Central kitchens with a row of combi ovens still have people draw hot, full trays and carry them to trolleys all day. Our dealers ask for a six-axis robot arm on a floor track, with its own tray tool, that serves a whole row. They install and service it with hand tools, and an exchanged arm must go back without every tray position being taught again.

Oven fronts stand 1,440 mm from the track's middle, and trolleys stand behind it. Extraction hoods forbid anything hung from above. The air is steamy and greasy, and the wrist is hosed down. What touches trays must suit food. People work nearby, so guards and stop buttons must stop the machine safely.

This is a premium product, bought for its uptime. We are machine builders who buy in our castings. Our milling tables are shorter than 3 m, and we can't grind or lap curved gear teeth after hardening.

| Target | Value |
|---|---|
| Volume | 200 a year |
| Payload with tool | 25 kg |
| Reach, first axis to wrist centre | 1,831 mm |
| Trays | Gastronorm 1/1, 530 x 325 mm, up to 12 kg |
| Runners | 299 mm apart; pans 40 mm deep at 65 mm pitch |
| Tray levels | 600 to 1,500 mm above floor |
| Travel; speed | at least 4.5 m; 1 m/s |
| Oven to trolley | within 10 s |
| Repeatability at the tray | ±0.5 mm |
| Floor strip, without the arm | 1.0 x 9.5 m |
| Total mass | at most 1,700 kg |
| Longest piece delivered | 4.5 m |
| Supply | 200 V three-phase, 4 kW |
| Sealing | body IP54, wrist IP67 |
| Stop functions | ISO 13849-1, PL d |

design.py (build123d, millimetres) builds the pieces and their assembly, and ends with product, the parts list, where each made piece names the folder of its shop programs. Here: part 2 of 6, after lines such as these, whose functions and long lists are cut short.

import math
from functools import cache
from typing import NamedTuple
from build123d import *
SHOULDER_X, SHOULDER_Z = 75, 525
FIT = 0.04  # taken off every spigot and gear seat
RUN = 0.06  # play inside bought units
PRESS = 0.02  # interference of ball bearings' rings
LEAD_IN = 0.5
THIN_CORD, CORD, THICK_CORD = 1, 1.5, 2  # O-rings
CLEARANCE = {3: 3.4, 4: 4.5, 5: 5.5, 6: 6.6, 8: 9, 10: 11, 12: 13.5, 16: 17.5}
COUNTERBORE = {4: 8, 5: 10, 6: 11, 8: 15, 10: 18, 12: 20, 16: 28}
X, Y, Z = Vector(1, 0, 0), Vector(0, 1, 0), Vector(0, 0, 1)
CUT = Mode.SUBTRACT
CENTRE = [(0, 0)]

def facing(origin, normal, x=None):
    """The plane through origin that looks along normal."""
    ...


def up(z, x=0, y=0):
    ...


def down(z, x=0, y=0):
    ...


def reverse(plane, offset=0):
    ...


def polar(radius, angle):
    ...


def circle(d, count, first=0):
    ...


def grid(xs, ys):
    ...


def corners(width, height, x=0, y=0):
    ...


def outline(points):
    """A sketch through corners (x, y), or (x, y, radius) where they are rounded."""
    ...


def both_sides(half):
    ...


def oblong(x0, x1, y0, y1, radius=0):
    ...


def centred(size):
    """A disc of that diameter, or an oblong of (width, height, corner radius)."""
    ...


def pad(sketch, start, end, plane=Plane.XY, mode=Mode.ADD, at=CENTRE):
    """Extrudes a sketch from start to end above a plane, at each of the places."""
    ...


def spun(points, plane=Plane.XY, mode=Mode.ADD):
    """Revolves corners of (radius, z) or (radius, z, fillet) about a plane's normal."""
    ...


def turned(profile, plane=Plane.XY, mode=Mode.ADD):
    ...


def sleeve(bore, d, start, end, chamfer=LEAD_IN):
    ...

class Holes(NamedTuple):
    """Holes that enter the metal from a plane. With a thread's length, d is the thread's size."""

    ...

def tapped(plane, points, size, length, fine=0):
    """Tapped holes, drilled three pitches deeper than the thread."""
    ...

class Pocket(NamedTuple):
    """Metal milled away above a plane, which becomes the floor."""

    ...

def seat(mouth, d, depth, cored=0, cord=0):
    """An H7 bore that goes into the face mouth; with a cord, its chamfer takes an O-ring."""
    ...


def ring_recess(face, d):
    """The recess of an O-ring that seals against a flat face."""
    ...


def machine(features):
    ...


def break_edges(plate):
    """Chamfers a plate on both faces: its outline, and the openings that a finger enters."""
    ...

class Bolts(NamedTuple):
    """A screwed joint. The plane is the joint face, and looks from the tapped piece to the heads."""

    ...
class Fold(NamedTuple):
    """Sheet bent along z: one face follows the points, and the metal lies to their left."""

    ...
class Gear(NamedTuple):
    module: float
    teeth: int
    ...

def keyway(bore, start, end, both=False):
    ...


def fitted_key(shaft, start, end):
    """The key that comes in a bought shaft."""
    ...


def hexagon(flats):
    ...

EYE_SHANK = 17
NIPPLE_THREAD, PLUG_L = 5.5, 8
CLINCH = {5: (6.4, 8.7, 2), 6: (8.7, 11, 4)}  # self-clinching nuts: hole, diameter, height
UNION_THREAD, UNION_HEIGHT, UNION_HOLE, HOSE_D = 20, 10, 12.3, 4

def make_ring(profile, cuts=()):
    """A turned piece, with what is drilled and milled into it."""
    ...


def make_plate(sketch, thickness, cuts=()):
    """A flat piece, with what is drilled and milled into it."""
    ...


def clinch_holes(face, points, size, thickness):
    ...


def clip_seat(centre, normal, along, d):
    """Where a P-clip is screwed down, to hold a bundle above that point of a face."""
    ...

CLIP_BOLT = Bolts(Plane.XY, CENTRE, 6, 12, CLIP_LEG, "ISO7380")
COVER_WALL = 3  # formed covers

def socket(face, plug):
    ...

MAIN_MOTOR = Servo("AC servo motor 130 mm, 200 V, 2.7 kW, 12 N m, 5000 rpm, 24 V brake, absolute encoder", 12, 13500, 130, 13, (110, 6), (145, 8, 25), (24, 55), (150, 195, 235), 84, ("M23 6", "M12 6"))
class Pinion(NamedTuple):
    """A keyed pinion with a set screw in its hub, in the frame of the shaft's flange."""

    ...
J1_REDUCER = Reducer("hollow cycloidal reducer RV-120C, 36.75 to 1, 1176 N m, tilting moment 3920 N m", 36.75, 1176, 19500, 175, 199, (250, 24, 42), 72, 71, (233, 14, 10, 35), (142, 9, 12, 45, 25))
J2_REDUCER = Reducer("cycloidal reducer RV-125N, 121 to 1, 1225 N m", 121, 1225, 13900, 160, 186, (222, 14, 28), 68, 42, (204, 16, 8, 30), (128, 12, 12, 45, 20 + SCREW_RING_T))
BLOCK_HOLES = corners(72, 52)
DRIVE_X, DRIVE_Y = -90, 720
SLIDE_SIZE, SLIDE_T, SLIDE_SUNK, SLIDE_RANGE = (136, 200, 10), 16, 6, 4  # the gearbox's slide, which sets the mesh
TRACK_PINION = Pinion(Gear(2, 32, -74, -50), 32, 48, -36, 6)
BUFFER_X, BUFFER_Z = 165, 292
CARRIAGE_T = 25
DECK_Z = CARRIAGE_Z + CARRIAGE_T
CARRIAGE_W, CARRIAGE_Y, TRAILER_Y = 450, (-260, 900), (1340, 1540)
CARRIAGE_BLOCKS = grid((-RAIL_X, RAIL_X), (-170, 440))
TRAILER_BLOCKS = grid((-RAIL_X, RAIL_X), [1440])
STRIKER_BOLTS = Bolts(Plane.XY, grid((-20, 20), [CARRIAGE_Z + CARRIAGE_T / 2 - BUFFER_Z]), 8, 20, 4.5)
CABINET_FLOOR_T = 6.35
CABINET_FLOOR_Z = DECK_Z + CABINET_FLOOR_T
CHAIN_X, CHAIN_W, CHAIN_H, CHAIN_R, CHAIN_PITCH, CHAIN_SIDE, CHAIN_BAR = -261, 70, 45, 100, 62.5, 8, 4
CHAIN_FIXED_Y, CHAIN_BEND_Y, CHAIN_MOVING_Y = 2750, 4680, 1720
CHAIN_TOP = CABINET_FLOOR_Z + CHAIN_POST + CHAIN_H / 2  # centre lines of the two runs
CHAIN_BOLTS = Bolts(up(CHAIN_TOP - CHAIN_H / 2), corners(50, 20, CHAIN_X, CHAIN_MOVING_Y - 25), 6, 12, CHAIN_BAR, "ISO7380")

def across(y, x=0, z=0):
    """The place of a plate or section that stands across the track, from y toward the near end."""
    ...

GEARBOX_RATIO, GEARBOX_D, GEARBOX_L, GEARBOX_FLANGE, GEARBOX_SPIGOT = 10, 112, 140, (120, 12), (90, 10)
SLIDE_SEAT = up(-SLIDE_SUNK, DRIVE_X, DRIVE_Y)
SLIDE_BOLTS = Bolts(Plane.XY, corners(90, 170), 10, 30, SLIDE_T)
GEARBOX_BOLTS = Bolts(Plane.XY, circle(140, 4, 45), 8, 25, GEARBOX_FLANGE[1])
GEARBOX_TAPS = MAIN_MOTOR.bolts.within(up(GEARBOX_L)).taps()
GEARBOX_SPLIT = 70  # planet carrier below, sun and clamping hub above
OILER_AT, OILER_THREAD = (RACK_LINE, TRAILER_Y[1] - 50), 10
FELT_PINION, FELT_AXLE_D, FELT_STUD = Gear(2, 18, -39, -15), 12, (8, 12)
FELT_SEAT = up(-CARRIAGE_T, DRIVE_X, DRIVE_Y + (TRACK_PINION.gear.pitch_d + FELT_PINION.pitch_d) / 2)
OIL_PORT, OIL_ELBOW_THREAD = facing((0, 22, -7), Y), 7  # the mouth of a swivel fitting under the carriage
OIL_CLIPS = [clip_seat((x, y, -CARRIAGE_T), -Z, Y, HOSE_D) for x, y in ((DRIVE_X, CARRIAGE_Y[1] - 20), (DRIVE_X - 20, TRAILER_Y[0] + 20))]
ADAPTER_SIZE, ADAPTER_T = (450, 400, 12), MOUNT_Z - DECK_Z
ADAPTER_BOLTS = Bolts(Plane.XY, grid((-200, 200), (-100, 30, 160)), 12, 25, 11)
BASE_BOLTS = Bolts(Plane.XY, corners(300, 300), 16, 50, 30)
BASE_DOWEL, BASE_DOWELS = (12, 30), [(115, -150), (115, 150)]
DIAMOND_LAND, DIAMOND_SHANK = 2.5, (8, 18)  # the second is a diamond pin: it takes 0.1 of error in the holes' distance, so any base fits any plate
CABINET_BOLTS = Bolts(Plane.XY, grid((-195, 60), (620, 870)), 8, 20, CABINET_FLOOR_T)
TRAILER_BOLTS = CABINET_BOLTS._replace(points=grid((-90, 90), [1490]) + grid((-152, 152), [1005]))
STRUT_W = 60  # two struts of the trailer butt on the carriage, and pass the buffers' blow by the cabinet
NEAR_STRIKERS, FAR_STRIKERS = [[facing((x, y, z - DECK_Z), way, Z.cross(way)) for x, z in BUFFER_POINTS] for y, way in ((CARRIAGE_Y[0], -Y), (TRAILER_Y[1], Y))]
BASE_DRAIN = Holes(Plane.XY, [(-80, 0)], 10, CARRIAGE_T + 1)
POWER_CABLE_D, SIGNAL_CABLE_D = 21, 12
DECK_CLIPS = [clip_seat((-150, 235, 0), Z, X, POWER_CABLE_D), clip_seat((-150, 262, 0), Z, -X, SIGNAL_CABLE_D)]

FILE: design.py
def block_bolts(blocks):
    return Bolts(up(-CARRIAGE_T), [(x + u, y + v) for x, y in blocks for u, v in BLOCK_HOLES], 10, 25, 12)


CARRIAGE_DRAINS = Holes(Plane.XY, grid((-100, 140), (-230, 250, 540)), 6.6, CARRIAGE_T + 1)
CARRIAGE_CUTS = [
    CARRIAGE_DRAINS,
    Pocket(SLIDE_SEAT, (SLIDE_SIZE[0] + SLIDE_RANGE, SLIDE_SIZE[1] + 0.1, SLIDE_SIZE[2]), SLIDE_SUNK + 0.2),
    Pocket(up(-CARRIAGE_T - 0.5, DRIVE_X, DRIVE_Y), 80, CARRIAGE_T + 0.5 - SLIDE_SUNK),
    block_bolts(CARRIAGE_BLOCKS).holes(CARRIAGE_T),
    SLIDE_BOLTS.within(SLIDE_SEAT).taps(CARRIAGE_T - SLIDE_SUNK),
    ADAPTER_BOLTS.taps(CARRIAGE_T),
    CABINET_BOLTS.taps(),
    BASE_DRAIN,
    *[STRIKER_BOLTS.within(striker).taps() for striker in NEAR_STRIKERS],
    *[CLIP_BOLT.within(clip).taps() for clip in DECK_CLIPS],
    tapped(reverse(FELT_SEAT), CENTRE, FELT_STUD[0], CARRIAGE_T - SLIDE_SUNK + 3),
    CLIP_BOLT.within(OIL_CLIPS[0]).taps(),
]
TRAILER_TOOLING = Holes(Plane.XY, grid((-BUFFER_X, BUFFER_X), (940, 1300)) + grid((-45, 45), [1510]), 6.6, CARRIAGE_T + 1)
TRAILER_CUTS = [
    TRAILER_TOOLING,
    block_bolts(TRAILER_BLOCKS).holes(CARRIAGE_T),
    TRAILER_BOLTS.taps(),
    tapped(Plane.XY, [OILER_AT], 10, CARRIAGE_T + 2.5, fine=1),
    CLIP_BOLT.within(OIL_CLIPS[1]).taps(),
    *[STRIKER_BOLTS.within(striker).taps() for striker in FAR_STRIKERS],
]
SLIDE_CUTS = [
    seat(up(SLIDE_T), GEARBOX_SPIGOT[0], SLIDE_T + 0.5),
    *[Pocket(up(-0.5, *p), (CLEARANCE[10] + SLIDE_RANGE, CLEARANCE[10], CLEARANCE[10] / 2), SLIDE_T + 0.5) for p in SLIDE_BOLTS.points],
    GEARBOX_BOLTS.within(up(SLIDE_T)).taps(SLIDE_T),
]
ADAPTER_CUTS = [
    ADAPTER_BOLTS.holes(ADAPTER_T),
    BASE_BOLTS.within(up(ADAPTER_T)).taps(ADAPTER_T),
    *[Holes(up(ADAPTER_T), [at], d, ADAPTER_T + 3, ream=True) for at, (d, _) in zip(BASE_DOWELS, (BASE_DOWEL, DIAMOND_SHANK))],
    BASE_DRAIN._replace(plane=up(ADAPTER_T)),
]


def make_carriage_plate(deburred=True):
    with BuildPart() as plate:
        pad(oblong(-CARRIAGE_W / 2, CARRIAGE_W / 2, *CARRIAGE_Y, 12), -CARRIAGE_T, 0)
        machine(CARRIAGE_CUTS)
        if deburred:
            break_edges(plate)
    return plate.part


def make_trailer_plate(deburred=True):
    (start, end), inner, outer = TRAILER_Y, BUFFER_X - STRUT_W / 2, BUFFER_X + STRUT_W / 2
    side = [(inner, start, 20), (inner, CARRIAGE_Y[1]), (outer, CARRIAGE_Y[1]), (outer, start, 12), (CARRIAGE_W / 2, start, 12), (CARRIAGE_W / 2, end, 12)]
    with BuildPart() as plate:
        pad(both_sides(side), -CARRIAGE_T, 0)
        machine(TRAILER_CUTS)
        if deburred:
            break_edges(plate)
    return plate.part


def make_gearbox_slide():
    return make_plate(centred(SLIDE_SIZE), SLIDE_T, SLIDE_CUTS)


def make_adapter_plate(deburred=True):
    with BuildPart() as plate:
        pad(centred(ADAPTER_SIZE), 0, ADAPTER_T)
        machine(ADAPTER_CUTS)
        if deburred:
            break_edges(plate)
    return plate.part


def gearbox_output_profile(play=0):
    d = TRACK_PINION.bore + play
    return [(0, TRACK_PINION.gear.start), (d, TRACK_PINION.gear.start, 1), (d, 30 - play), (90 + play, 30 - play), (90 + play, GEARBOX_SPLIT + play), (0, GEARBOX_SPLIT + play)]


def gearbox_input_profile(play=0):
    start, end = GEARBOX_SPLIT + RUN - play, GEARBOX_L - 10
    return [(0, start), (44 + play, start), (44 + play, 100 - play), (60 + play, 100 - play), (60 + play, 115 + play), (44 + play, 115 + play), (44 + play, end), (0, end)]


def make_gearbox_case():
    with BuildPart() as case:
        turned([(0, -GEARBOX_SPIGOT[1]), (GEARBOX_SPIGOT[0] - FIT, -GEARBOX_SPIGOT[1], 1), (GEARBOX_SPIGOT[0] - FIT, 0), (GEARBOX_D, 0), (GEARBOX_D, GEARBOX_L), (0, GEARBOX_L)])
        pad(centred((GEARBOX_FLANGE[0], GEARBOX_FLANGE[0], 8)), 0, GEARBOX_FLANGE[1])
        pad(centred((MAIN_MOTOR.square, MAIN_MOTOR.square, 10)), GEARBOX_L - 25, GEARBOX_L)
        turned(gearbox_output_profile(RUN), mode=CUT)
        turned(gearbox_input_profile(RUN), mode=CUT)
        machine([seat(up(GEARBOX_L), MAIN_MOTOR.spigot[0], 10), GEARBOX_BOLTS.holes(), GEARBOX_TAPS])
    return case.part


def make_gearbox_output():
    with BuildPart() as shaft:
        turned(gearbox_output_profile())
        fitted_key(TRACK_PINION.bore, TRACK_PINION.gear.start + 2, TRACK_PINION.hub_end)
    return shaft.part


def make_gearbox_input():
    bore, length = MAIN_MOTOR.shaft
    with BuildPart() as hub:
        turned(gearbox_input_profile())
        pad(centred(bore), GEARBOX_L - length, GEARBOX_L, mode=CUT)
        keyway(bore, GEARBOX_L - length, GEARBOX_L)
    return hub.part


def make_oiler():
    """A gas-driven cartridge of food-grade oil."""
    return make_ring([(0, -OILER_THREAD), (10, -OILER_THREAD, 0.5), (10, 0), (20, 0), (20, 15), (68, 40), (68, 110, 5), (0, 110)])


def swivel_port(thread, length):
    """A stud, and under it a swivel ring with a push-in socket for the oil hose."""
    turned([(0, length), (thread, length, 0.6), (thread, 0), (16, 0), (16, -12), (0, -12)])
    pad(hexagon(17), -2.5, 0)
    pad(centred(8), -OIL_PORT.origin.Y, 0, OIL_PORT)
    pad(centred(HOSE_D), -OIL_PORT.origin.Y, 0, OIL_PORT, CUT)


def make_oil_elbow():
    with BuildPart() as elbow:
        swivel_port(10, OIL_ELBOW_THREAD)
        pad(centred(5), OIL_PORT.origin.Z - 3, OIL_ELBOW_THREAD, mode=CUT)
    return elbow.part


def make_felt_axle():
    """Drilled from its port to the middle of the felt."""
    top, bottom, middle = FELT_PINION.end + RUN, FELT_PINION.start - RUN, (FELT_PINION.start + FELT_PINION.end) / 2
    with BuildPart() as axle:
        swivel_port(*FELT_STUD)
        turned([(0, -12), (24, -12), (24, top), (FELT_AXLE_D - RUN, top), (FELT_AXLE_D - RUN, bottom), (24, bottom), (24, bottom - 3, 1), (0, bottom - 3)])
        pad(centred(3), middle - 2, OIL_PORT.origin.Z, mode=CUT)
        pad(centred(2), -FELT_AXLE_D, FELT_AXLE_D, facing((0, 0, middle), X), CUT)
    return axle.part


def make_felt_pinion():
    return make_ring(sleeve(FELT_AXLE_D, FELT_PINION.tip_d, FELT_PINION.start, FELT_PINION.end), [FELT_PINION])


# ---------------------------------------------------------------- Cabinet

CABINET_W, CABINET_Y, CABINET_Z = 660, (580, 1530), (250, 760)
HOOD_FOLD = Fold([(CABINET_W / 2, CABINET_Z[0]), (CABINET_W / 2, CABINET_Z[1]), (-CABINET_W / 2, CABINET_Z[1]), (-CABINET_W / 2, CABINET_Z[0])], 1.52, 2)
PANEL_X, PANEL_LIP, PANEL_TOP = CABINET_W / 2 - HOOD_FOLD.thickness, 30, CABINET_Z[1] - 3.5
PANEL_FOLD = Fold([(-PANEL_X, PANEL_LIP), (-PANEL_X, 0), (PANEL_X, 0), (PANEL_X, PANEL_LIP)], 2.28, 2.5)
NEAR_PANEL, FAR_PANEL = Pos(0, CABINET_Y[0], 0), Pos(0, CABINET_Y[1], 0) * Rot(0, 0, 180)
EARTH_WASHER = (5.3, 10, 1)  # serrated, to bite through the coat
HOOD_SCREW_IN, HOOD_SCREW_Z = 19, (330, 720)
HOOD_BOLTS = [
    Bolts(facing((side * PANEL_X, sum(CABINET_Y) / 2, 0), X * side, Y * side), grid([k * ((CABINET_Y[1] - CABINET_Y[0]) / 2 - HOOD_SCREW_IN) for k in (-1, 1)], HOOD_SCREW_Z), 5, 8, HOOD_FOLD.thickness + EARTH_WASHER[2], "ISO7380")
    for side in (-1, 1)
]
PANEL_HOLES = [clinch_holes(facing((side * PANEL_X, HOOD_SCREW_IN, 0), X * side, Y * side), grid([0], HOOD_SCREW_Z), 5, PANEL_FOLD.thickness) for side in (-1, 1)]
GROMMET_AT, GROMMET_WALL = {POWER_CABLE_D: (75, 335), SIGNAL_CABLE_D: (25, 335)}, 4  # by the cable that each grips
FOAM_T, FOAM_SEAM = 3, 2  # gaskets: as sold, and squeezed
PANEL_SEAL_L, PANEL_SEAL_LEG = 2 * PANEL_X - 12, 10

STOP_BUTTON_SEAT, MAIN_SWITCH_SEAT, FAN_SEAT, SERVICE_SEAT = [facing((x, CABINET_Y[1], z), Y) for x, z in ((30, 620), (-110, 620), (195, 630), (-70, 420))]
STOP_CONTACTS_L, BUTTON_HOLE, MAIN_SWITCH_SIZE = 47, 22.3, (46, 60, 70)
FAN_FACE, FAN_BODY, FAN_DEPTH = (204, 204, 6), (175, 175, 12), 85
FAN_BOLTS = Bolts(Plane.XY, corners(188, 188), 5, 12, 6, "ISO7380")
# The air's outlets in the hood have the fan's face, opening and screws
OUTLET_SEATS, OUTLET_DEPTH = [facing((side * CABINET_W / 2, 800, 410), X * side, Y * side) for side in (-1, 1)], 20
SERVICE_COVER, SERVICE_OPENING = (260, 180, 8), (220, 140, 10)  # over the breaker and the oiler
SERVICE_BOLTS = Bolts(Plane.XY, corners(242, 162), 5, 12, FOAM_SEAM + PANEL_FOLD.thickness + EARTH_WASHER[2], "ISO7380")
# The energy chain ends outside, on a shelf that is part of the floor, and each of its cables enters by a gland of its own
CHAIN_SHELF_X = (CHAIN_X - CHAIN_W / 2 - 2, CHAIN_X + CHAIN_W / 2 + 2)
SUPPLY_CABLE_D, NETWORK_CABLE_D, SUPPLY_GLAND = 9.6, 6.5, 20
SUPPLY_GLAND_SEATS = [facing((CHAIN_X + 32 * k, CABINET_Y[1], CHAIN_TOP), Y) for k in (0, -1, 1)]  # mains, guards, network
GLAND_NUT_FLATS, GLAND_NUT_T = 26, 6
FLOOR_SEAL_L = CABINET_Y[1] - CABINET_Y[0] - 2 * PANEL_LIP


class Unit(NamedTuple):
    """A bought unit on the cabinet's floor, with its sockets on top."""

    name: str
    at: tuple
    size: tuple
    sockets: dict  # name: plug, x, y
    finned: bool = False
    pitch: float = 9  # of its terminals

    @property
    def place(self):
        return Pos(*self.at, CABINET_FLOOR_Z)

    @property
    def bolts(self):
        return Bolts(Plane.XY, corners(self.size[0] + 16, self.size[1] - 20), 5, 8, 2, "ISO7380")


ARM_AMPLIFIER = Unit("Arm amplifier", (205, 810), (180, 360, 250), {
    "power": ("heavy-duty 40", -20, -110), "signal": ("D-sub 37", -20, -30), "resistor": ("pluggable 5.08 3", 45, 40), "link": ("pluggable 5.08 2", 15, 90),
    "mains": ("pluggable 5.08 4", -60, 90), "control": ("pluggable 5.08 4", -15, 130), "bus": ("RJ45", 40, 150)}, True)
TRACK_AMPLIFIER = Unit("Track amplifier", (205, 1075), (180, 110, 220), {
    "power": ("pluggable 5.08 6", -65, -35), "signal": ("Micro-Fit 2x3", -20, -35), "bus out": ("RJ45", 40, -30), "link": ("pluggable 5.08 2", 15, 0),
    "mains": ("pluggable 5.08 4", -65, 30), "control": ("pluggable 5.08 4", -15, 30), "bus": ("RJ45", 40, 30)}, True)
PROCESSOR = Unit("Processor", (205, 1210), (180, 90, 220), {"control": ("pluggable 5.08 4", -15, -15), "bus": ("RJ45", 40, 0), "network": ("RJ45", -60, 20)})
RESISTOR = Unit("Braking resistor", (-220, 1000), (80, 220, 50), {"in": ("pluggable 5.08 3", 0, -80)}, True)
UNITS = [ARM_AMPLIFIER, TRACK_AMPLIFIER, PROCESSOR, RESISTOR]
# These snap on a rail, and have rows of spring terminals: count, x, y
POWER_SUPPLY = Unit("Power supply", (190, 1335), (60, 125, 130), {"mains": (3, 0, 45), "out": (2, 0, -30)})
CONTACTORS = Unit("Contactors", (-40, 1210), (90, 100, 100), {"in": (3, -15, 35), "out": (6, -15, -35), "coils": (6, 14, 0)})
BREAKER = Unit("Breaker", (-100, 1370), (54, 90, 75), {"in": (3, 0, -30), "out": (5, 0, 30)})
SAFETY_CONTROLLER = Unit("Safety controller", (-90, 1108), (68, 90, 115), {"power": (3, 15, -33), "button": (4, 15, -11), "coils": (6, 15, 11), "cell": (12, 0, 33)}, pitch=5)
RAIL_UNITS = [POWER_SUPPLY, CONTACTORS, BREAKER, SAFETY_CONTROLLER]
DIN_RAIL_W, DIN_RAIL_H, DIN_RAIL_FOOT, DIN_RAIL_T, DIN_RAIL_L = 35, 7.5, 27, 1, 96  # EN 60715 TH 35
DIN_RAIL_BOLTS = Bolts(Plane.XY, grid((-36, 36), [0]), 5, 6, DIN_RAIL_T, "ISO7380")
BOARD_T, BOARD_POST = 1.6, 10
STOP_BOARD_SIZE, STOP_BOARD_SEAT = (130, 90, 3), up(CABINET_FLOOR_Z, -30, 1010)
STOP_BOARD_BOLTS = Bolts(up(BOARD_POST), grid((-60, 0, 60), (-40, 40)), 3, 6, BOARD_T)
EARTH_BOLTS = Bolts(Plane.XY, [(-170, 1400), (10, 1320), (25, 1095)], 5, 8, 1.8)  # a ring terminal lies under each head
DUCT_SIZE, DUCT_L, DUCT_WALL, DUCT_SEAT = 40, 480, 2, up(CABINET_FLOOR_Z, 70, 1140)
DUCT_BOLTS = Bolts(Plane.XY, grid([0], (-225, 0, 225)), 5, 8, DUCT_WALL, "ISO7380")
TIE_POSTS, TIE_POST_L = [(25, 920), (10, 1135), (-200, 1270), (-90, 920)], 200
CABINET_TAPS = [
    *[unit.bolts.within(up(CABINET_FLOOR_T, *unit.at)).taps(CABINET_FLOOR_T) for unit in UNITS],
    *[DIN_RAIL_BOLTS.within(Plane(Pos(0, 0, -DECK_Z) * unit.place)).taps(CABINET_FLOOR_T) for unit in RAIL_UNITS],
    STOP_BOARD_BOLTS._replace(plane=STOP_BOARD_SEAT.offset(-DECK_Z)).taps(CABINET_FLOOR_T),
    EARTH_BOLTS.within(up(CABINET_FLOOR_T)).taps(CABINET_FLOOR_T),
    DUCT_BOLTS.within(DUCT_SEAT.offset(-DECK_Z)).taps(CABINET_FLOOR_T),
    tapped(up(CABINET_FLOOR_T), TIE_POSTS, 6, CABINET_FLOOR_T + 2.5),
    CHAIN_BOLTS._replace(plane=up(CABINET_FLOOR_T)).taps(CABINET_FLOOR_T),
]


def make_cabinet_floor(deburred=True):
    half, wall = PANEL_X - PANEL_FOLD.thickness, PANEL_FOLD.thickness
    with BuildPart() as floor:
        pad(oblong(-half, half, CABINET_Y[0] + wall, CABINET_Y[1] - wall, 5), 0, CABINET_FLOOR_T)
        pad(oblong(*CHAIN_SHELF_X, CABINET_Y[1] - 20, CHAIN_MOVING_Y, 5), 0, CABINET_FLOOR_T)
        if deburred:
            break_edges(floor)
        pad(centred((SLIDE_SIZE[0] + 10, SLIDE_SIZE[1] + 6, SLIDE_SIZE[2])), 0, CABINET_FLOOR_T, mode=CUT, at=[(DRIVE_X, DRIVE_Y)])
        pad(centred(26), 0, CABINET_FLOOR_T, mode=CUT, at=[OILER_AT])
        machine([CABINET_BOLTS.holes(), TRAILER_BOLTS.holes(), *CABINET_TAPS])
    return floor.part


def make_panel(far, deburred=True):
    """An end wall of the cabinet, notched over the carriage and welded to the floor."""
    wall = Plane.XZ
    with BuildPart() as panel:
        pad(PANEL_FOLD.section(), CABINET_Z[0], PANEL_TOP)
        if deburred:
            PANEL_FOLD.break_edges(panel)
        pad(oblong(-CARRIAGE_W / 2 - 3, CARRIAGE_W / 2 + 3, 0, DECK_Z + 0.5, 2), -5, 1, wall, CUT)
        if far:
            pad(oblong(-CHAIN_SHELF_X[1] - 0.3, -CHAIN_SHELF_X[0] + 0.3, 0, CABINET_FLOOR_Z + 0.2), -5, 1, wall, CUT)
            for face, size, points in (
                (STOP_BUTTON_SEAT, BUTTON_HOLE, CENTRE), (MAIN_SWITCH_SEAT, BUTTON_HOLE, CENTRE), (FAN_SEAT, (FAN_BODY[0] + 2, FAN_BODY[1] + 2, FAN_BODY[2]), CENTRE),
                (FAN_SEAT, CLINCH[5][0], FAN_BOLTS.points), (SERVICE_SEAT, SERVICE_OPENING, CENTRE), (SERVICE_SEAT, CLINCH[5][0], SERVICE_BOLTS.points),
                *[(gland, SUPPLY_GLAND + 0.3, CENTRE) for gland in SUPPLY_GLAND_SEATS],
            ):
                pad(centred(size), -5, 1, Plane(FAR_PANEL.inverse() * face.location), CUT, points)
        else:
            for cable, at in GROMMET_AT.items():
                pad(centred(cable + 2 * GROMMET_WALL), -5, 1, wall, CUT, [at])
        machine(PANEL_HOLES)
    return panel.part


def make_panel_seal():
    """Foam tape folded over a panel's top edge, where the hood squeezes it by a third"""
    wall = PANEL_FOLD.thickness
    with BuildPart() as seal:
        pad(oblong(0, wall + FOAM_T, -PANEL_SEAL_LEG, FOAM_T) - oblong(0, wall, -PANEL_SEAL_LEG, 0), -PANEL_SEAL_L / 2, PANEL_SEAL_L / 2, Plane.YZ)
    return seal.part


def make_floor_seal():
    """Foam tape on a long edge of the floor, where the hood squeezes it by a quarter"""
    return make_plate(oblong(-FLOOR_SEAL_L / 2, FLOOR_SEAL_L / 2, 0, CABINET_FLOOR_T), FOAM_T)


def make_gland_nut():
    return make_plate(hexagon(GLAND_NUT_FLATS) - centred(SUPPLY_GLAND), GLAND_NUT_T)


def make_service_cover():
    return make_plate(centred(SERVICE_COVER), PANEL_FOLD.thickness, [SERVICE_BOLTS.holes()])


def make_service_gasket():
    return make_plate(centred(SERVICE_COVER) - centred(SERVICE_OPENING), FOAM_T, [SERVICE_BOLTS.holes()])


def make_fan():
    """Grille, filter mat and fan in one case."""
    with BuildPart() as fan:
        pad(centred(FAN_FACE), 0, FAN_BOLTS.grip)
        pad(centred(FAN_BODY) - centred(150), -FAN_DEPTH, 0)
        pad(centred(60), -FAN_DEPTH, -30)
        pad(centred((160, 10)), -FAN_DEPTH, 5 - FAN_DEPTH)
        pad(centred((160, 10, 3)), 0, FAN_BOLTS.grip, mode=CUT, at=grid([0], range(-72, 73, 16)))
        FAN_BOLTS.holes().cut()
    return fan.part


def make_outlet():
    """Grille and filter mat in one case."""
    with BuildPart() as outlet:
        pad(centred(FAN_FACE), 0, FAN_BOLTS.grip)
        pad(centred(FAN_BODY), -OUTLET_DEPTH, 0)
        pad(centred((160, 10, 3)), 0, FAN_BOLTS.grip, mode=CUT, at=grid([0], range(-72, 73, 16)))
        FAN_BOLTS.holes().cut()
    return outlet.part


def make_hood(deburred=True):
    """Built across the track: y is up, and z runs toward the near end."""
    with BuildPart() as hood:
        pad(HOOD_FOLD.section(), -CABINET_Y[1], -CABINET_Y[0])
        if deburred:
            HOOD_FOLD.break_edges(hood)
        for outlet in OUTLET_SEATS:
            for size, points in (((FAN_BODY[0] + 2, FAN_BODY[1] + 2, FAN_BODY[2]), CENTRE), (CLINCH[5][0], FAN_BOLTS.points)):
                pad(centred(size), -5, 1, Plane(across(0).inverse() * outlet.location), CUT, points)
        machine(bolts.within(Plane(across(0).inverse())).holes() for bolts in HOOD_BOLTS)
    return hood.part


def make_unit(unit):
    width, depth, height = unit.size
    with BuildPart() as case:
        pad(centred((width + 32, depth, 3)), 0, unit.bolts.grip)
        pad(centred((width, depth - 2, 3)), 0, height)
        if unit.finned:
            pad(centred((40, 6)), 10, height, mode=CUT, at=grid([width / 2], range(15 - depth // 2, depth // 2 - 10, 10)))
        for plug, x, y in unit.sockets.values():
            socket(up(height, x, y), plug)
        unit.bolts.holes().cut()
    return case.part


def make_din_rail():
    wide, foot, t = DIN_RAIL_W / 2, DIN_RAIL_FOOT / 2, DIN_RAIL_T
    with BuildPart() as rail:
        pad(both_sides([(foot, 0), (foot, DIN_RAIL_H - t), (wide, DIN_RAIL_H - t), (wide, DIN_RAIL_H), (foot - t, DIN_RAIL_H), (foot - t, t)]), -DIN_RAIL_L / 2, DIN_RAIL_L / 2, Plane.YZ)
        DIN_RAIL_BOLTS.holes().cut()
    return rail.part


def make_rail_unit(unit):
    (width, depth, height), edge, under = unit.size, DIN_RAIL_W / 2, DIN_RAIL_H - DIN_RAIL_T
    catch = [(edge, DIN_RAIL_H + 16), (edge, under), (edge - 0.6, under), (edge, 3), (edge + 1.5, 3), (edge + 1.5, DIN_RAIL_H + 16)]
    with BuildPart() as case:
        pad(centred((width, depth, 2)), DIN_RAIL_H, height)
        for side in (-1, 1):
            pad(centred((width, 4)), 0, DIN_RAIL_H + 15, mode=CUT, at=[(0, side * (edge + 1))])
            pad(outline([(side * y, z) for y, z in catch]), -width / 2, width / 2, Plane.YZ)
        for count, x, y in unit.sockets.values():
            pad(centred(3), height - 10, height, mode=CUT, at=[(x + (k - (count - 1) / 2) * unit.pitch, y) for k in range(count)])
    return case.part


def make_duct():
    with BuildPart() as duct:
        pad(centred((DUCT_SIZE, DUCT_L)), 0, DUCT_SIZE)
        pad(centred((DUCT_SIZE - 2 * DUCT_WALL, DUCT_L)), DUCT_WALL, DUCT_SIZE, mode=CUT)
        pad(centred((DUCT_SIZE, 8)), 10, DUCT_SIZE, mode=CUT, at=grid([0], range(20 - DUCT_L // 2, DUCT_L // 2, 20)))
        DUCT_BOLTS.holes().cut()
    return duct.part


def make_board(size, bolts):
    with BuildPart() as board:
        pad(centred(size), 0, BOARD_T)
        with Locations(*bolts.points):
            Hole(1.6)
    return board.part


def make_stop_button():
    with BuildPart() as button:
        spun([(0, -13), (11, -13), (11, 0), (15, 0), (15, 11, 1), (9, 11), (9, 20), (20, 20, 1.5), (20, 39, 9), (0, 39)])
    return button.part


def make_switch_handle():
    with BuildPart() as handle:
        turned([(0, -13), (22, -13), (22, 0), (64, 0), (64, 14, 2), (0, 14)])
        pad(centred((14, 60, 5)), 14, 36)
        pad(centred(8), -7, 7, facing((0, 18, 25), X), CUT)  # for a padlock
    return handle.part


def make_contacts(width, height, depth):
    """The body of a button or switch, with the ring nut that holds both in the panel."""
    with BuildPart() as contacts:
        pad(centred(29), -19, -PANEL_FOLD.thickness)
        pad(centred((width, height, 2)), -depth, -19)
        pad(centred(22), -15, 0, mode=CUT)
    return contacts.part


# ---------------------------------------------------------------- Base

STOCK = 3  # on cast faces that are machined
BASE_FOOT, BASE_FOOT_T = 343, 33
BASE_TOP, BASE_DECK = 262, (215, 246)  # deck: underside, top
BASE_REAR = facing((-200, 0, 0), -X, -Y)
BASE_SHELL = [(0, 20), (167, 20), (167, 36), (160, 60, 40), (155, BASE_TOP, 4), (144, BASE_TOP, 3), (142, BASE_DECK[1], 4), (0, BASE_DECK[1])]

BASE_ROOM = [(0, -STOCK), (150, -STOCK), (145, BASE_DECK[0] - STOCK, 12), (0, BASE_DECK[0] - STOCK)]
BASE_TUNNEL = (266, 204)  # width and height of the cable tunnel to the rear
BASE_WALL = 11
J1_SEAT = up(240)
TUBE_D, TUBE_BORE, TUBE_TOP = 70, 62, 388
TUBE_BOLTS = Bolts(down(BASE_DECK[0]), circle(86, 4, 45), 5, 16, 6)
TUBE = [(TUBE_BORE, BASE_DECK[0] - 6, 2), (98, BASE_DECK[0] - 6, LEAD_IN), (98, BASE_DECK[0], LEAD_IN), (TUBE_D - FIT, BASE_DECK[0]), (TUBE_D - FIT, TUBE_TOP - 4), (TUBE_D - 3, TUBE_TOP), (TUBE_BORE, TUBE_TOP, 2)]
MAIN_BUNDLE, TURRET_BUNDLE, ELBOW_BUNDLE, BRANCH_BUNDLE, CONDUIT_D = 23, 16, 15, 12, 24
BASE_POST = facing((*polar(95, 165), BASE_DECK[0]), -Z, Vector(*polar(1, 245)))
BASE_POST_L = 100
J1_OUTLET_ANGLE, J1_RECESS = -60, 100
J1_OUTLET = facing((*polar(155.3, J1_OUTLET_ANGLE), 228), Vector(*polar(1, J1_OUTLET_ANGLE)), Z)
STOP_SIZE, STOP_TIP = (48, 236, 24), (22, 32)  # the stop on the base, and the narrow end that meets the turret
STOP_BOLTS = Bolts(Plane.XY, grid([0], (20, 70)), 12, 40, STOP_SIZE[2])
BASE_STOP = facing((164, 0, 50), X)
STOP_RIB, STOP_RIB_TOP = (140, 182, -58, 58, 6), 165
BASE_VENT = facing((*polar(157, -75), 170), Vector(*polar(1, -75)), Z)
RATING_PLATE, SERIAL_PLATE, RATING_PLATE_T = ((68, 81), (-122, -78)), ((82, 93), (-103, -78)), 0.5  # from and to: height, angle
BLANK_BOLT = Bolts(Plane.XY, CENTRE, 6, 8, 0, "ISO7380")  # closes a tapped hole that is there for the user's brackets
BLANK_SPOT = 13  # the spot face under its head
STOP_LUG, STOP_LUG_W = [(-152, 264), (-186, 264), (-186, 304, 12), (-152, 322)], 30

BOX_DEPTH, BOX_WALL = 75, 12
BOX_FRONT, BOX_BACK = (-131, 131, 19, 198), (-135, 135, 15, 232)  # outlines at the base and at the plate
BOX_WINDOW, BOX_WINDOW_AT = (170, 110, 20), (0, 112)
BOX_BOLTS = Bolts(Plane.XY, grid((-103, 103), (48, 160)), 6, 20, 8)
BOX_BLANK = facing((BOX_FRONT[1], 94, 19), X)
CONNECTOR_PLATE_T = 6.35
CONNECTOR_PLATE_BOLTS = Bolts(Plane.XY, grid((-128.5, 128.5), (35, 123, 211)), 5, 16, CONNECTOR_PLATE_T, "ISO7380")
CONNECTOR_FACE = BASE_REAR.offset(BOX_DEPTH)
HOOD_SIZE, SOCKET_H, HOOD_H, HOOD_GLAND_H, HOOD_GLANDS = (118, 43, 6), 28, 76, 20, [(-24, 0), (28, 0)]  # heavy-duty connector, size 24 B
EARTH_PIN, FIRST_SIGNAL_PIN = 37, 38
SOCKET_SEAT = up(CONNECTOR_PLATE_T, -45, 140)
SOCKET_BOLTS = Bolts(Plane.XY, corners(130, 32), 4, 10, 4)
SOCKET_INSERT, SOCKET_TAIL = (108, 34, 3), 14
BATTERY_SIZE, BATTERY_H = (116, 62, 5), 34
BATTERY_SEAT = up(CONNECTOR_PLATE_T, 10, 68)
BATTERY_BOLTS = Bolts(Plane.XY, corners(128, 44), 4, 10, 4)
BACKUP_BOARD_SIZE, BACKUP_BOARD_SEAT = (64, 44, 3), down(0, 78, 183)
BACKUP_BOARD_BOLTS = Bolts(up(BOARD_POST), corners(54, 34), 3, 6, BOARD_T)
BASE_UNION = up(CONNECTOR_PLATE_T, 70, 135)
BASE_EARTH = down(0, -45, 195)
CONNECTOR_PLATE_HOLES = [
    SOCKET_BOLTS.within(SOCKET_SEAT).taps(CONNECTOR_PLATE_T),
    BATTERY_BOLTS.within(BATTERY_SEAT).taps(CONNECTOR_PLATE_T),
    BACKUP_BOARD_BOLTS._replace(plane=reverse(BACKUP_BOARD_SEAT, -CONNECTOR_PLATE_T)).taps(CONNECTOR_PLATE_T),
    EARTH_BOLTS._replace(plane=reverse(BASE_EARTH, -CONNECTOR_PLATE_T), points=CENTRE).taps(CONNECTOR_PLATE_T),
    CONNECTOR_PLATE_BOLTS.holes(),
]


def grease_way(face, depth):
    return Holes(face.offset(3), CENTRE, 6, depth + 2, NIPPLE_THREAD + 5, tip=118)


def plug_way(face, depth):
    return Holes(face.offset(3), CENTRE, 10, depth + 3, PLUG_L + 6, fine=1, tip=118)


def vent_way(face, wall):
    return plug_way(face, wall + 6)._replace(thread=wall + 7)


def blank_ways(face, wall, points=CENTRE):
    """Tapped holes through a cast wall, spot-faced down to that face."""
    return BLANK_BOLT.within(face.offset(STOCK)).taps(wall + STOCK)._replace(points=points, sink=(BLANK_SPOT, STOCK))


BASE_TOOLING = Holes(up(BASE_DECK[1]), circle(244, 6, 30), 8, 36, 14)  # hold the casting on the mill, and are plugged after
MOAT_DRAIN = Holes(facing((*polar(158, 60), BASE_DECK[1] + 3.5), Vector(*polar(1, 60)), Z), CENTRE, 8, 20, tip=118)  # lets water out from under the turret
BASE_CUTS = [
    Pocket(down(0, -14), (410, 360), STOCK, free=True),
    Pocket(down(BASE_DECK[0]), 212, STOCK + 1),
    seat(down(BASE_DECK[0]), TUBE_D, 26, cord=CORD),
    J1_REDUCER.output_bolts.within(J1_SEAT).holes(),
    TUBE_BOLTS.taps(),
    tapped(BASE_POST, CENTRE, 6, 12),
    Holes(down(0), BASE_DOWELS, BASE_DOWEL[0], BASE_DOWEL[1] / 2 + 2, ream=True),
    seat(up(BASE_DECK[1]), J1_REDUCER.output, BASE_DECK[1] - J1_SEAT.origin.Z),
    ring_recess(J1_SEAT, J1_RECESS),
    Holes(J1_SEAT, [polar(43, J1_OUTLET_ANGLE)], 5, 12),
    Holes(down(0), BASE_BOLTS.points, CLEARANCE[BASE_BOLTS.size], BASE_FOOT_T + 1),
    Holes(up(BASE_FOOT_T + 1), BASE_BOLTS.points, COUNTERBORE[BASE_BOLTS.size], BASE_FOOT_T + 1 - BASE_BOLTS.grip),
    Pocket(BASE_REAR.shift_origin((-200, 0, 100)), (280, 220), 6, free=True),
    Pocket(Plane(BASE_REAR * Pos(*BOX_WINDOW_AT, -20)), BOX_WINDOW, 20),
    BOX_BOLTS.within(BASE_REAR).taps(),
    Pocket(Plane(BASE_STOP * Pos(0, 58)), (STOP_SIZE[0] + 0.2, 136, 10), STOP_RIB[1] - BASE_STOP.origin.X),
    STOP_BOLTS.within(BASE_STOP).taps(18),
    plug_way(J1_OUTLET, 115),
    vent_way(BASE_VENT, BASE_WALL),
    MOAT_DRAIN,
]
BOX_CUTS = [
    Pocket(up(BOX_DEPTH, 0, 124), (290, 240), STOCK, free=True),
    BOX_BOLTS.holes(BOX_WALL),
    CONNECTOR_PLATE_BOLTS.within(up(BOX_DEPTH)).taps(),
    Pocket(down(0, 0, 110), (290, 210), STOCK, free=True),
    Pocket(down(BOX_WALL, *BOX_WINDOW_AT), BOX_WINDOW, BOX_WALL),
    blank_ways(BOX_BLANK, BOX_WALL),
]


@cache
def base_body():
    width, height = BASE_TUNNEL
    with BuildPart() as tunnel:
        extrude(up(-STOCK) * oblong(BASE_REAR.origin.X - 6, 0, -width / 2, width / 2, 8), height + STOCK, taper=1.1)
        fillet(tunnel.edges().group_by(Axis.Z)[-1], 3)
        shoulders = outline([(-width / 2 - 4, -20), (width / 2 + 4, -20), (width / 2 - 5, height - 1, 30), (5 - width / 2, height - 1, 30)])
        pad(shoulders, -220, 10, Plane.YZ, Mode.INTERSECT)
    with BuildPart() as body:
        extrude(up(-STOCK) * centred((BASE_FOOT, BASE_FOOT, 20)), BASE_FOOT_T + STOCK, taper=2)
        fillet(body.edges().group_by(Axis.Z)[-1], 2)
        spun(BASE_SHELL)
        add(tunnel.part)
        extrude(up(-STOCK) * oblong(*STOP_RIB), STOP_RIB_TOP + STOCK, taper=1.1)
    return body.part


@cache
def base_room():
    half, height = BASE_TUNNEL[0] / 2 - BASE_WALL, BASE_TUNNEL[1] - BASE_WALL
    with BuildPart() as room:
        extrude(up(-STOCK) * oblong(BASE_REAR.origin.X + 14, 0, -half, half, 26), height + STOCK, taper=1.1)
        fillet(room.edges().group_by(Axis.Z)[-1], 20)
        spun(BASE_ROOM)
    return room.part


def make_casting(body, rooms, cuts):
    """A casting: its outer body, less what the cores keep free, less what is machined."""
    with BuildPart() as casting:
        add(body)
        for room in rooms:
            add(room, mode=CUT)
        machine(cuts)
    return casting.part


def make_base():
    return make_casting(base_body(), [base_room()], [BASE_TOOLING, *BASE_CUTS])


def make_rating_plate(heights, angles):
    (low, foot, _), (high, top, _), (start, end) = *BASE_SHELL[3:5], angles
    back = [(low + (high - low) * (z - foot) / (top - foot), z) for z in heights]
    with BuildPart() as plate:
        revolve(Rot(0, 0, start) * Rot(90, 0, 0) * outline(back + [(r + RATING_PLATE_T, z) for r, z in back[::-1]]), Axis.Z, end - start)
    return plate.part


def connector_box_body():
    with BuildPart() as body:
        loft([up(-STOCK) * oblong(*BOX_FRONT, 10), up(BOX_DEPTH + STOCK) * oblong(*BOX_BACK, 10)])
    return body.part


def connector_box_room():
    front, back = [[edge + BOX_WALL * side for edge, side in zip(edges, (1, -1, 1, -1))] for edges in (BOX_FRONT, BOX_BACK)]
    with BuildPart() as room:
        loft([up(BOX_WALL - 1) * oblong(*front, 6), up(BOX_DEPTH + STOCK) * oblong(*back, 6)])
        fillet(room.edges().group_by(Axis.Z)[0], 4)
    return room.part


def make_connector_box():
    return make_casting(connector_box_body(), [connector_box_room()], BOX_CUTS)


def make_connector_plate():
    with BuildPart() as plate:
        pad(oblong(*BOX_BACK, 10), 0, CONNECTOR_PLATE_T)
        pad(centred((SOCKET_INSERT[0] + 4, SOCKET_INSERT[1] + 1, 3)), -CONNECTOR_PLATE_T, 0, SOCKET_SEAT, CUT)
        pad(centred(16), -CONNECTOR_PLATE_T, 0, BATTERY_SEAT, CUT)
        machine([Holes(BASE_UNION, CENTRE, UNION_HOLE, CONNECTOR_PLATE_T), *CONNECTOR_PLATE_HOLES])
    return plate.part


def make_cable_tube():
    return make_ring(TUBE, [TUBE_BOLTS.holes()])


def make_base_socket():
    with BuildPart() as housing:
        pad(centred((140, HOOD_SIZE[1], 4)), 0, SOCKET_BOLTS.grip)
        pad(centred(HOOD_SIZE), 0, SOCKET_H)
        pad(centred(SOCKET_INSERT), -SOCKET_TAIL, SOCKET_H + 10)
        pad(centred((14, 3)), 10, SOCKET_H + 16, at=corners(80, HOOD_SIZE[1] + 3))  # locking levers
        SOCKET_BOLTS.holes().cut()
    return housing.part


def make_base_plug():
    top = SOCKET_H + HOOD_H
    with BuildPart() as hood:
        pad(centred(HOOD_SIZE), SOCKET_H, top)
        fillet(hood.edges().group_by(Axis.Z)[-1], 4)
        pad(centred(SOCKET_INSERT), SOCKET_H, top - 6, mode=CUT)
        for at, cable in zip(HOOD_GLANDS, (POWER_CABLE_D, SIGNAL_CABLE_D)):
            pad(hexagon(cable + 11), top, top + 8, at=[at])
            pad(centred(cable + 8), top, top + HOOD_GLAND_H, at=[at])
    return hood.part


def make_battery_box():
    with BuildPart() as box:
        pad(centred(BATTERY_SIZE), 0, BATTERY_H)
        fillet(box.edges().group_by(Axis.Z)[-1], 3)
        pad(centred((140, BATTERY_SIZE[1], 4)), 0, BATTERY_BOLTS.grip)
        BATTERY_BOLTS.holes().cut()
    return box.part


STOP_CUTS = [STOP_BOLTS.holes(), *[Pocket(up(-0.5, side * (STOP_TIP[0] / 2 + 15), STOP_SIZE[1]), (30, 2 * STOP_TIP[1], 10), STOP_SIZE[2] + 0.5) for side in (-1, 1)]]


def make_stop_block():
    """J1's hard stop, keyed in the base's slot, which the turret's lug meets one degree past each end of the range.

    A runaway at full speed, reach and payload brings 2,100 J, and the motor's peak torque 800 J more. The bar yields at the slot's top, at 4.9 kN m or 48 kN,
    and takes both by bending 34 degrees; the lug would pass it at 38. It is then replaced."""
    return make_plate(oblong(-STOP_SIZE[0] / 2, STOP_SIZE[0] / 2, 0, STOP_SIZE[1], 3), STOP_SIZE[2], STOP_CUTS)


# ---------------------------------------------------------------- Turret, J1 and J2

TURRET_R, TURRET_BOTTOM, TURRET_PARTING, TURRET_DECK = 162, 267, 372, 385
# This pair reaches 17 m/s, so no quench may follow its teeth: they are finished last, in steel that comes hardened and tempered to 30 HRC.
# With a dynamic factor of 2.5 the flanks bear 420 MPa at the motor's rated torque and 590 at J1's peak, of 700 that last.
J1_WHEEL = Gear(2.5, 100, 334, 354)
J1_PINION = Pinion(Gear(2.5, 28, -53, -29), 24, 40, -12, 6)
J1_CENTRES = (J1_WHEEL.pitch_d + J1_PINION.gear.pitch_d) / 2
J1_MOTOR_ANGLE = 135
J1_MOTOR_SEAT = facing((*polar(J1_CENTRES, J1_MOTOR_ANGLE), TURRET_DECK), Z, Vector(*polar(1, J1_MOTOR_ANGLE - 90)))
J1_WHEEL_TURN = Rot(0, 0, J1_MOTOR_ANGLE + 180 / J1_WHEEL.teeth)
J1_WHEEL_BOLTS = Bolts(up(J1_WHEEL.start), circle(104, 6), 6, 20, 11)
J1_BEARING, J1_BEARING_Z, J1_WHEEL_PILOT = (80, 100, 10), 361, 84
J1_SEAL = (TUBE_D, 90, 10)
J1_WHEEL_PROFILE = [
    (J1_WHEEL_PILOT, J1_WHEEL.start, LEAD_IN), (J1_WHEEL.tip_d, J1_WHEEL.start, LEAD_IN), (J1_WHEEL.tip_d, J1_WHEEL.end, LEAD_IN), (86, J1_WHEEL.end), (86, J1_BEARING_Z),
    (J1_BEARING[0] + PRESS / 2, J1_BEARING_Z), (J1_BEARING[0] + PRESS / 2, J1_BEARING_Z + 10, LEAD_IN), (73, J1_BEARING_Z + 10, LEAD_IN), (73, J1_WHEEL.start + 4), (J1_WHEEL_PILOT, J1_WHEEL.start + 4),
]
J1_WHEEL_CUTS = [J1_WHEEL_BOLTS.holes(J1_WHEEL.end - J1_WHEEL.start), Holes(up(J1_WHEEL.end), circle(180, 12, 15), 25, 20.5)]
J1_HUB_TAPS = J1_WHEEL_BOLTS.within(up(-J1_SEAT.origin.Z)).taps()
J1_RING_D, J1_RING_Z = 308, (J1_SEAT.origin.Z + J1_REDUCER.flange[2], 304)
J1_SPIGOT_D, J1_SPIGOT_TOP = 268, 312
J1_RING = [
    *sleeve(J1_REDUCER.body, J1_RING_D - 4 * FIT, *J1_RING_Z, 1)[:3],
    (J1_SPIGOT_D - 4 * FIT, J1_RING_Z[1]), (J1_SPIGOT_D - 4 * FIT, J1_SPIGOT_TOP, 1), (J1_REDUCER.body, J1_SPIGOT_TOP, 1),
]
J1_RING_BOLTS = Bolts(down(J1_RING_Z[1]), circle(286, 12), 8, 35, J1_RING_Z[1] - J1_RING_Z[0])
J1_RING_CUTS = [J1_REDUCER.case_bolts.within(J1_SEAT).taps(), J1_RING_BOLTS.holes()]

# Sections of the motor's shelf and of the cheek under the shoulder: height, distance from J1, diameter
SHELF_ROWS = [(285, 112, 80), (315, 146, 128), (345, 157, 168), (TURRET_PARTING, J1_CENTRES, 200)]
CHEEK_ROWS = [(280, 80, 140), (325, 100, 164), (TURRET_PARTING, 110, 180)]
CHEEK_ANGLE = -39
J1_BEARING_BOSS = [(0, 360), (116, 360), (120, TURRET_DECK), (0, TURRET_DECK)]  # closes the wheel bearing's seat toward the hollow cheek
# Sections of the upright: height, x from, x to, y from, y to, corner
UPRIGHT_ROWS = [(380, -62, 152, -141, -52, 42), (410, -48, 152, -139, -68, 28), (450, -42, 168, -138, -75, 16), (500, -40, 186, -138, -76, 10)]
SHOULDER_R = 128
REDUCER_SEAT = facing((0, -168, 0), Y)  # output faces of J2 and J3, from the arm's middle plane
J2_SEAT = Plane(Pos(SHOULDER_X, 0, SHOULDER_Z) * REDUCER_SEAT.location)
J2_CASE_FACE = reverse(J2_SEAT, J2_REDUCER.flange[2])
J2_MOTOR_SEAT = facing((SHOULDER_X, -73, SHOULDER_Z), Y)
REDUCER_POCKET = 42
TURRET_BOSS_AT, TURRET_BOSS = (-48, -113), [(0, 300), (30, 300), (47, TURRET_PARTING), (42, 462, 30), (0, 462)]
DIAGONAL = Plane(Rot(0, 0, J1_MOTOR_ANGLE - 180))  # x from the J1 motor to the shoulder
# Sections of the shelf's ear: height, distance from the motor, diameter. On it the lifting eye turns 7 clear of the motor, and looks past its corner.
EAR_ROWS, EAR_ANGLE = [(332, 60, 20), (352, 86, 34), (TURRET_PARTING, 99, 40)], 164
EYE_SEATS = [Plane(J1_MOTOR_SEAT * Pos(*polar(EAR_ROWS[-1][1], EAR_ANGLE)) * Rot(0, 0, 40)), facing((SHOULDER_X, -92, SHOULDER_Z + SHOULDER_R - 2), Z, Y)]
TURRET_NIPPLES = [facing((*polar(161.5, 70), 345), Vector(*polar(1, 70)), Z), Plane(J2_SEAT * Rot(0, 0, -45) * facing((SHOULDER_R, 0, 69), X).location)]

CABLE_STAND_FOLD = Fold([(-40, TURRET_DECK), (0, TURRET_DECK), (0, 505)], 4.76, 5)
CABLE_STAND_PLACE = DIAGONAL * across(0, -8)
CABLE_STAND_OUTLINE = [(52, 380), (125, 380), (125, 415, 10), (185, 450, 8), (185, 505, 8), (25, 505, 8), (25, 450, 8), (52, 425, 10)]
CABLE_STAND_BOLTS = Bolts(facing((-27, TURRET_DECK, 0), Y), grid([0], (-68, -110)), 6, 16, CABLE_STAND_FOLD.thickness)
STAND_CLIPS = [
    clip_seat((-CABLE_STAND_FOLD.thickness, 480, 22), -X, Vector(0, 0.85, 0.5), MAIN_BUNDLE),
    clip_seat((-CABLE_STAND_FOLD.thickness, 478, 172), -X, Vector(0, -0.75, 0.65), CONDUIT_D),
]
CABLE_STAND_HOLES = [clinch_holes(clip, CENTRE, CLIP_BOLT.size, CABLE_STAND_FOLD.thickness) for clip in STAND_CLIPS]
TURRET_CLIP = Plane(DIAGONAL * clip_seat((-56, 25, TURRET_DECK), Z, -Y, TURRET_BUNDLE).location)

SHIELD_POST, SHIELD_RIM, SHIELD_R = 100, 598, 28
SHIELD_TOP = TURRET_DECK + MAIN_MOTOR.ends[1] + SHIELD_POST
# Faces of the shield before rounding: a point at the rim, and the way it looks
SHIELD_FACES = [((-236, 0), (-1, 0, 0.3)), ((0, 70), (0, 1, 0.12)), ((0, -70), (0, -1, 0.12)), ((-25, 70), (0.75, 0.7, 0.3)), ((-25, -70), (0.75, -0.7, 0.3)), ((130, 0), (0.25, 0, 1))]
SHIELD_LIP = [((-232, 0), (-1, 0, 0.3)), ((0, 73), (0, 1, 0.7)), ((0, -73), (0, -1, 0.7)), ((-40, 0), (1, 0, 0.3))]  # flares out along both sides
SHIELD_HOLES = Holes(facing((-J1_CENTRES, 0, SHIELD_TOP + COVER_WALL), Z, Y), MAIN_MOTOR.cover_taps.points, CLEARANCE[6], COVER_WALL + 2)
TURRET_GATE = Pocket(facing((J1_MOTOR_SEAT.origin.X, 209, TURRET_PARTING), Y), (70, 40), 8, free=True)  # the flat where the gate is milled off

TURRET_CUTS = [
    Pocket(down(TURRET_BOTTOM), 380, STOCK, cored=296, free=True),
    seat(down(TURRET_BOTTOM), J1_RING_D, J1_RING_Z[1] - TURRET_BOTTOM, cored=256),
    seat(down(J1_RING_Z[1]), J1_SPIGOT_D, 10, cored=256, cord=THICK_CORD),
    seat(down(360), J1_BEARING[1], 11, cored=66),
    Pocket(down(373), 93, 2, cored=66),
    J1_RING_BOLTS.taps(),
    seat(up(TURRET_DECK), J1_SEAL[1], J1_SEAL[2], cored=66),
    Pocket(up(372), 80, 3, cored=66),
    Pocket(J1_MOTOR_SEAT, 206, STOCK, cored=72),
    Pocket(Plane(DIAGONAL * Pos(-49, -45, TURRET_DECK)), (80, 190, 12), STOCK),
    Pocket(up(TURRET_DECK), 96, STOCK, cored=66),
    seat(J1_MOTOR_SEAT, MAIN_MOTOR.spigot[0], 8, cored=72, cord=CORD),
    Pocket(J1_MOTOR_SEAT.offset(-58), 82, 50, cored=66),
    MAIN_MOTOR.bolts.within(J1_MOTOR_SEAT).taps(),
    *[Pocket(eye, 42, 4) for eye in EYE_SEATS],
    *[tapped(eye, CENTRE, 10, EYE_SHANK + 3) for eye in EYE_SEATS],
    CABLE_STAND_BOLTS.within(Plane(CABLE_STAND_PLACE)).taps(),
    CLIP_BOLT.within(TURRET_CLIP).taps(),
    Pocket(J2_CASE_FACE, 240, STOCK + 3, cored=174),
    seat(J2_CASE_FACE, J2_REDUCER.body, REDUCER_POCKET, cored=96),
    J2_REDUCER.case_bolts.within(J2_SEAT).taps(),
    Pocket(J2_MOTOR_SEAT, 184, STOCK + 1, cored=96),
    seat(J2_MOTOR_SEAT, MAIN_MOTOR.spigot[0], 26, cored=96, cord=CORD),
    MAIN_MOTOR.bolts.within(J2_MOTOR_SEAT).taps(),
    *[grease_way(nipple, 40) for nipple in TURRET_NIPPLES],
    TURRET_GATE,
]


@cache
def turret_body():
    top = TURRET_DECK + STOCK
    near, far = J2_REDUCER.flange[2] - STOCK, J2_MOTOR_SEAT.origin.Y - J2_SEAT.origin.Y + STOCK
    with BuildPart() as body:
        spun([(0, TURRET_BOTTOM - STOCK), (TURRET_R - 2.2, TURRET_BOTTOM - STOCK), (TURRET_R, TURRET_PARTING), (TURRET_R - 1, top, 10), (0, top)])
        for rows, angle, edge in ((SHELF_ROWS, J1_MOTOR_ANGLE, 4), (CHEEK_ROWS, CHEEK_ANGLE, 8)):
            loft([up(z, *polar(out, angle)) * Rot(0, 0, angle + 180) * centred(d) for z, out, d in rows])
            _, out, d = rows[-1]
            spun([(0, TURRET_PARTING), (d / 2, TURRET_PARTING), (d / 2 - 1, top, edge), (0, top)], Plane(up(0, *polar(out, angle)) * Rot(0, 0, angle + 180)))
        ear, (_, out, d) = Plane(J1_MOTOR_SEAT.offset(-TURRET_DECK) * Rot(0, 0, EAR_ANGLE + 180)), EAR_ROWS[-1]
        loft([ear * Pos(-along, 0, z) * centred(size) for z, along, size in EAR_ROWS])
        spun([(0, TURRET_PARTING), (d / 2, TURRET_PARTING), (d / 2 - 1, top, 3), (0, top)], Plane(ear * Pos(-out, 0)))
        loft([up(z) * oblong(*section) for z, *section in UPRIGHT_ROWS])
        spun([(0, near), (SHOULDER_R, near, 8), (SHOULDER_R, far, 12), (0, far)], J2_SEAT)
        spun(TURRET_BOSS, up(0, *TURRET_BOSS_AT))
        pad(outline(STOP_LUG), -STOP_LUG_W / 2, STOP_LUG_W / 2, Plane.XZ)
    return body.part


@cache
def turret_rooms():
    """The gear case of J1 and the pocket of J2's reducer."""
    ledge = J1_RING_Z[1] - STOCK
    with BuildPart() as gear_case:
        spun([(0, 334), (58, 334, 10), (66, 372, 10), (0, 372)], up(0, *polar(CHEEK_ROWS[-1][1], CHEEK_ANGLE)))
        turned(J1_BEARING_BOSS, mode=CUT)
        spun([(0, TURRET_BOTTOM - STOCK), (151, TURRET_BOTTOM - STOCK), (150, ledge, 3), (131.5, ledge), (130.5, 360, 3), (35, 360), (35, TURRET_DECK + STOCK), (0, TURRET_DECK + STOCK)])
        spun([(0, -62), (38, -62, 4), (38, STOCK), (0, STOCK)], J1_MOTOR_SEAT)
        spun([(0, 340), (30, 340, 8), (28, 446, 20), (0, 446)], up(0, *TURRET_BOSS_AT))
        pad(oblong(-122, -88, 345, 408, 12), -5, 125, Plane.YZ)
    with BuildPart() as pocket:
        spun([(0, STOCK), (90, STOCK), (89, STOCK - REDUCER_POCKET, 4), (50, STOCK - REDUCER_POCKET), (50, -71), (0, -71)], J2_CASE_FACE)
    return gear_case.part, pocket.part


def make_turret():
    return make_casting(turret_body(), turret_rooms(), TURRET_CUTS)


def centre_hub_profile(play=0):
    """The hollow sun gear that comes with J1's reducer, with a flange for the wheel."""
    top, d = J1_WHEEL.start - J1_SEAT.origin.Z, 90 + play
    bore = 0 if play else 73
    return [(bore, 40 - play), (d, 40 - play), (d, 47), (d + 6, 50), (d, 53), (d, top - 18), (120, top - 18), (120, top), (J1_WHEEL_PILOT - FIT, top), (J1_WHEEL_PILOT - FIT, top + 3, LEAD_IN), (bore, top + 3)]


def make_j1_ring():
    return make_ring(J1_RING, J1_RING_CUTS)


def make_j1_wheel():
    with BuildPart() as wheel:
        turned(J1_WHEEL_PROFILE)
        machine([*J1_WHEEL_CUTS, J1_WHEEL])
    return wheel.part


def make_cable_stand():
    """Holds the harness where it leaves J1 and where its conduit begins; y is up."""
    with BuildPart() as stand:
        pad(CABLE_STAND_FOLD.section(), 0, 200)
        pad(outline(CABLE_STAND_OUTLINE), -10, 60, facing((0, 0, 0), -X, Z), Mode.INTERSECT)
        machine([CABLE_STAND_BOLTS.holes(), *CABLE_STAND_HOLES])
    return stand.part


def shield_block(faces, top, wall):
    with BuildPart() as block:
        pad(centred((600, 300)), SHIELD_RIM - 40, top - SHIELD_R)
        for point, normal in faces:
            split(bisect_by=Plane((*point, SHIELD_RIM), z_dir=normal), keep=Keep.BOTTOM)
        offset(amount=SHIELD_R + wall, kind=Kind.ARC)
    return block.part


def shield_form(wall=0, rim=SHIELD_RIM):
    with BuildPart() as form:
        add(shield_block(SHIELD_FACES, SHIELD_TOP, wall))
        add(shield_block(SHIELD_LIP, SHIELD_RIM + 40, wall))
        split(bisect_by=up(rim))
    return form.part


def make_motor_shield():
    with BuildPart() as shield:
        add(shield_form(COVER_WALL))
        add(shield_form(rim=SHIELD_RIM - 5), mode=CUT)
        SHIELD_HOLES.cut()
    return shield.part


# ---------------------------------------------------------------- Lower arm

ARM_PLANE = facing((0, 0, 0), -Y, Z)  # x along the arm, y to its rear, z out from the robot's middle plane
ARM_PARTING, ARM_WALL = 208, 7
HUB_FACE, HUB_WEB, HUB_RIM, HUB_RECESS, HUB_WALL = 164, 188, 240, 56, 13  # the wall feeds the rim as it freezes, and is two thirds as thick
# Along the arm, front, rear, inside, outside, corner radius
ARM_ROWS = [(20, -88, 78, 173, 235, 20), (90, -102, 84, 167, 243, 28), (200, -102, 82, 166, 256, 34), (420, -96, 78, 165, 262, 36), (640, -90, 75, 166, 256, 34), (750, -80, 71, 167, 243, 28), (820, -64, 62, 173, 235, 20)]
# The hollow's inside and outside at each row: the walls thicken into the hubs' webs, and into the shoulder's rim under the saddle
ARM_ROOM_FACES = [(192, 224), (192, 224), (173, 249), (172, 255), (173, 249), (192, 236), (192, 228)]
ARM_ROOM_ROWS = [(x, y0 + ARM_WALL, y1 - ARM_WALL, z0, z1, min(r - ARM_WALL, (z1 - z0) / 2 - 7)) for (x, y0, y1, _, _, r), (z0, z1) in zip(ARM_ROWS, ARM_ROOM_FACES)]
CAP_SPIGOT, CAP_RIM, RIM_THROUGH = 3, 7, 18  # the cap's bore and its threads go right through the rim
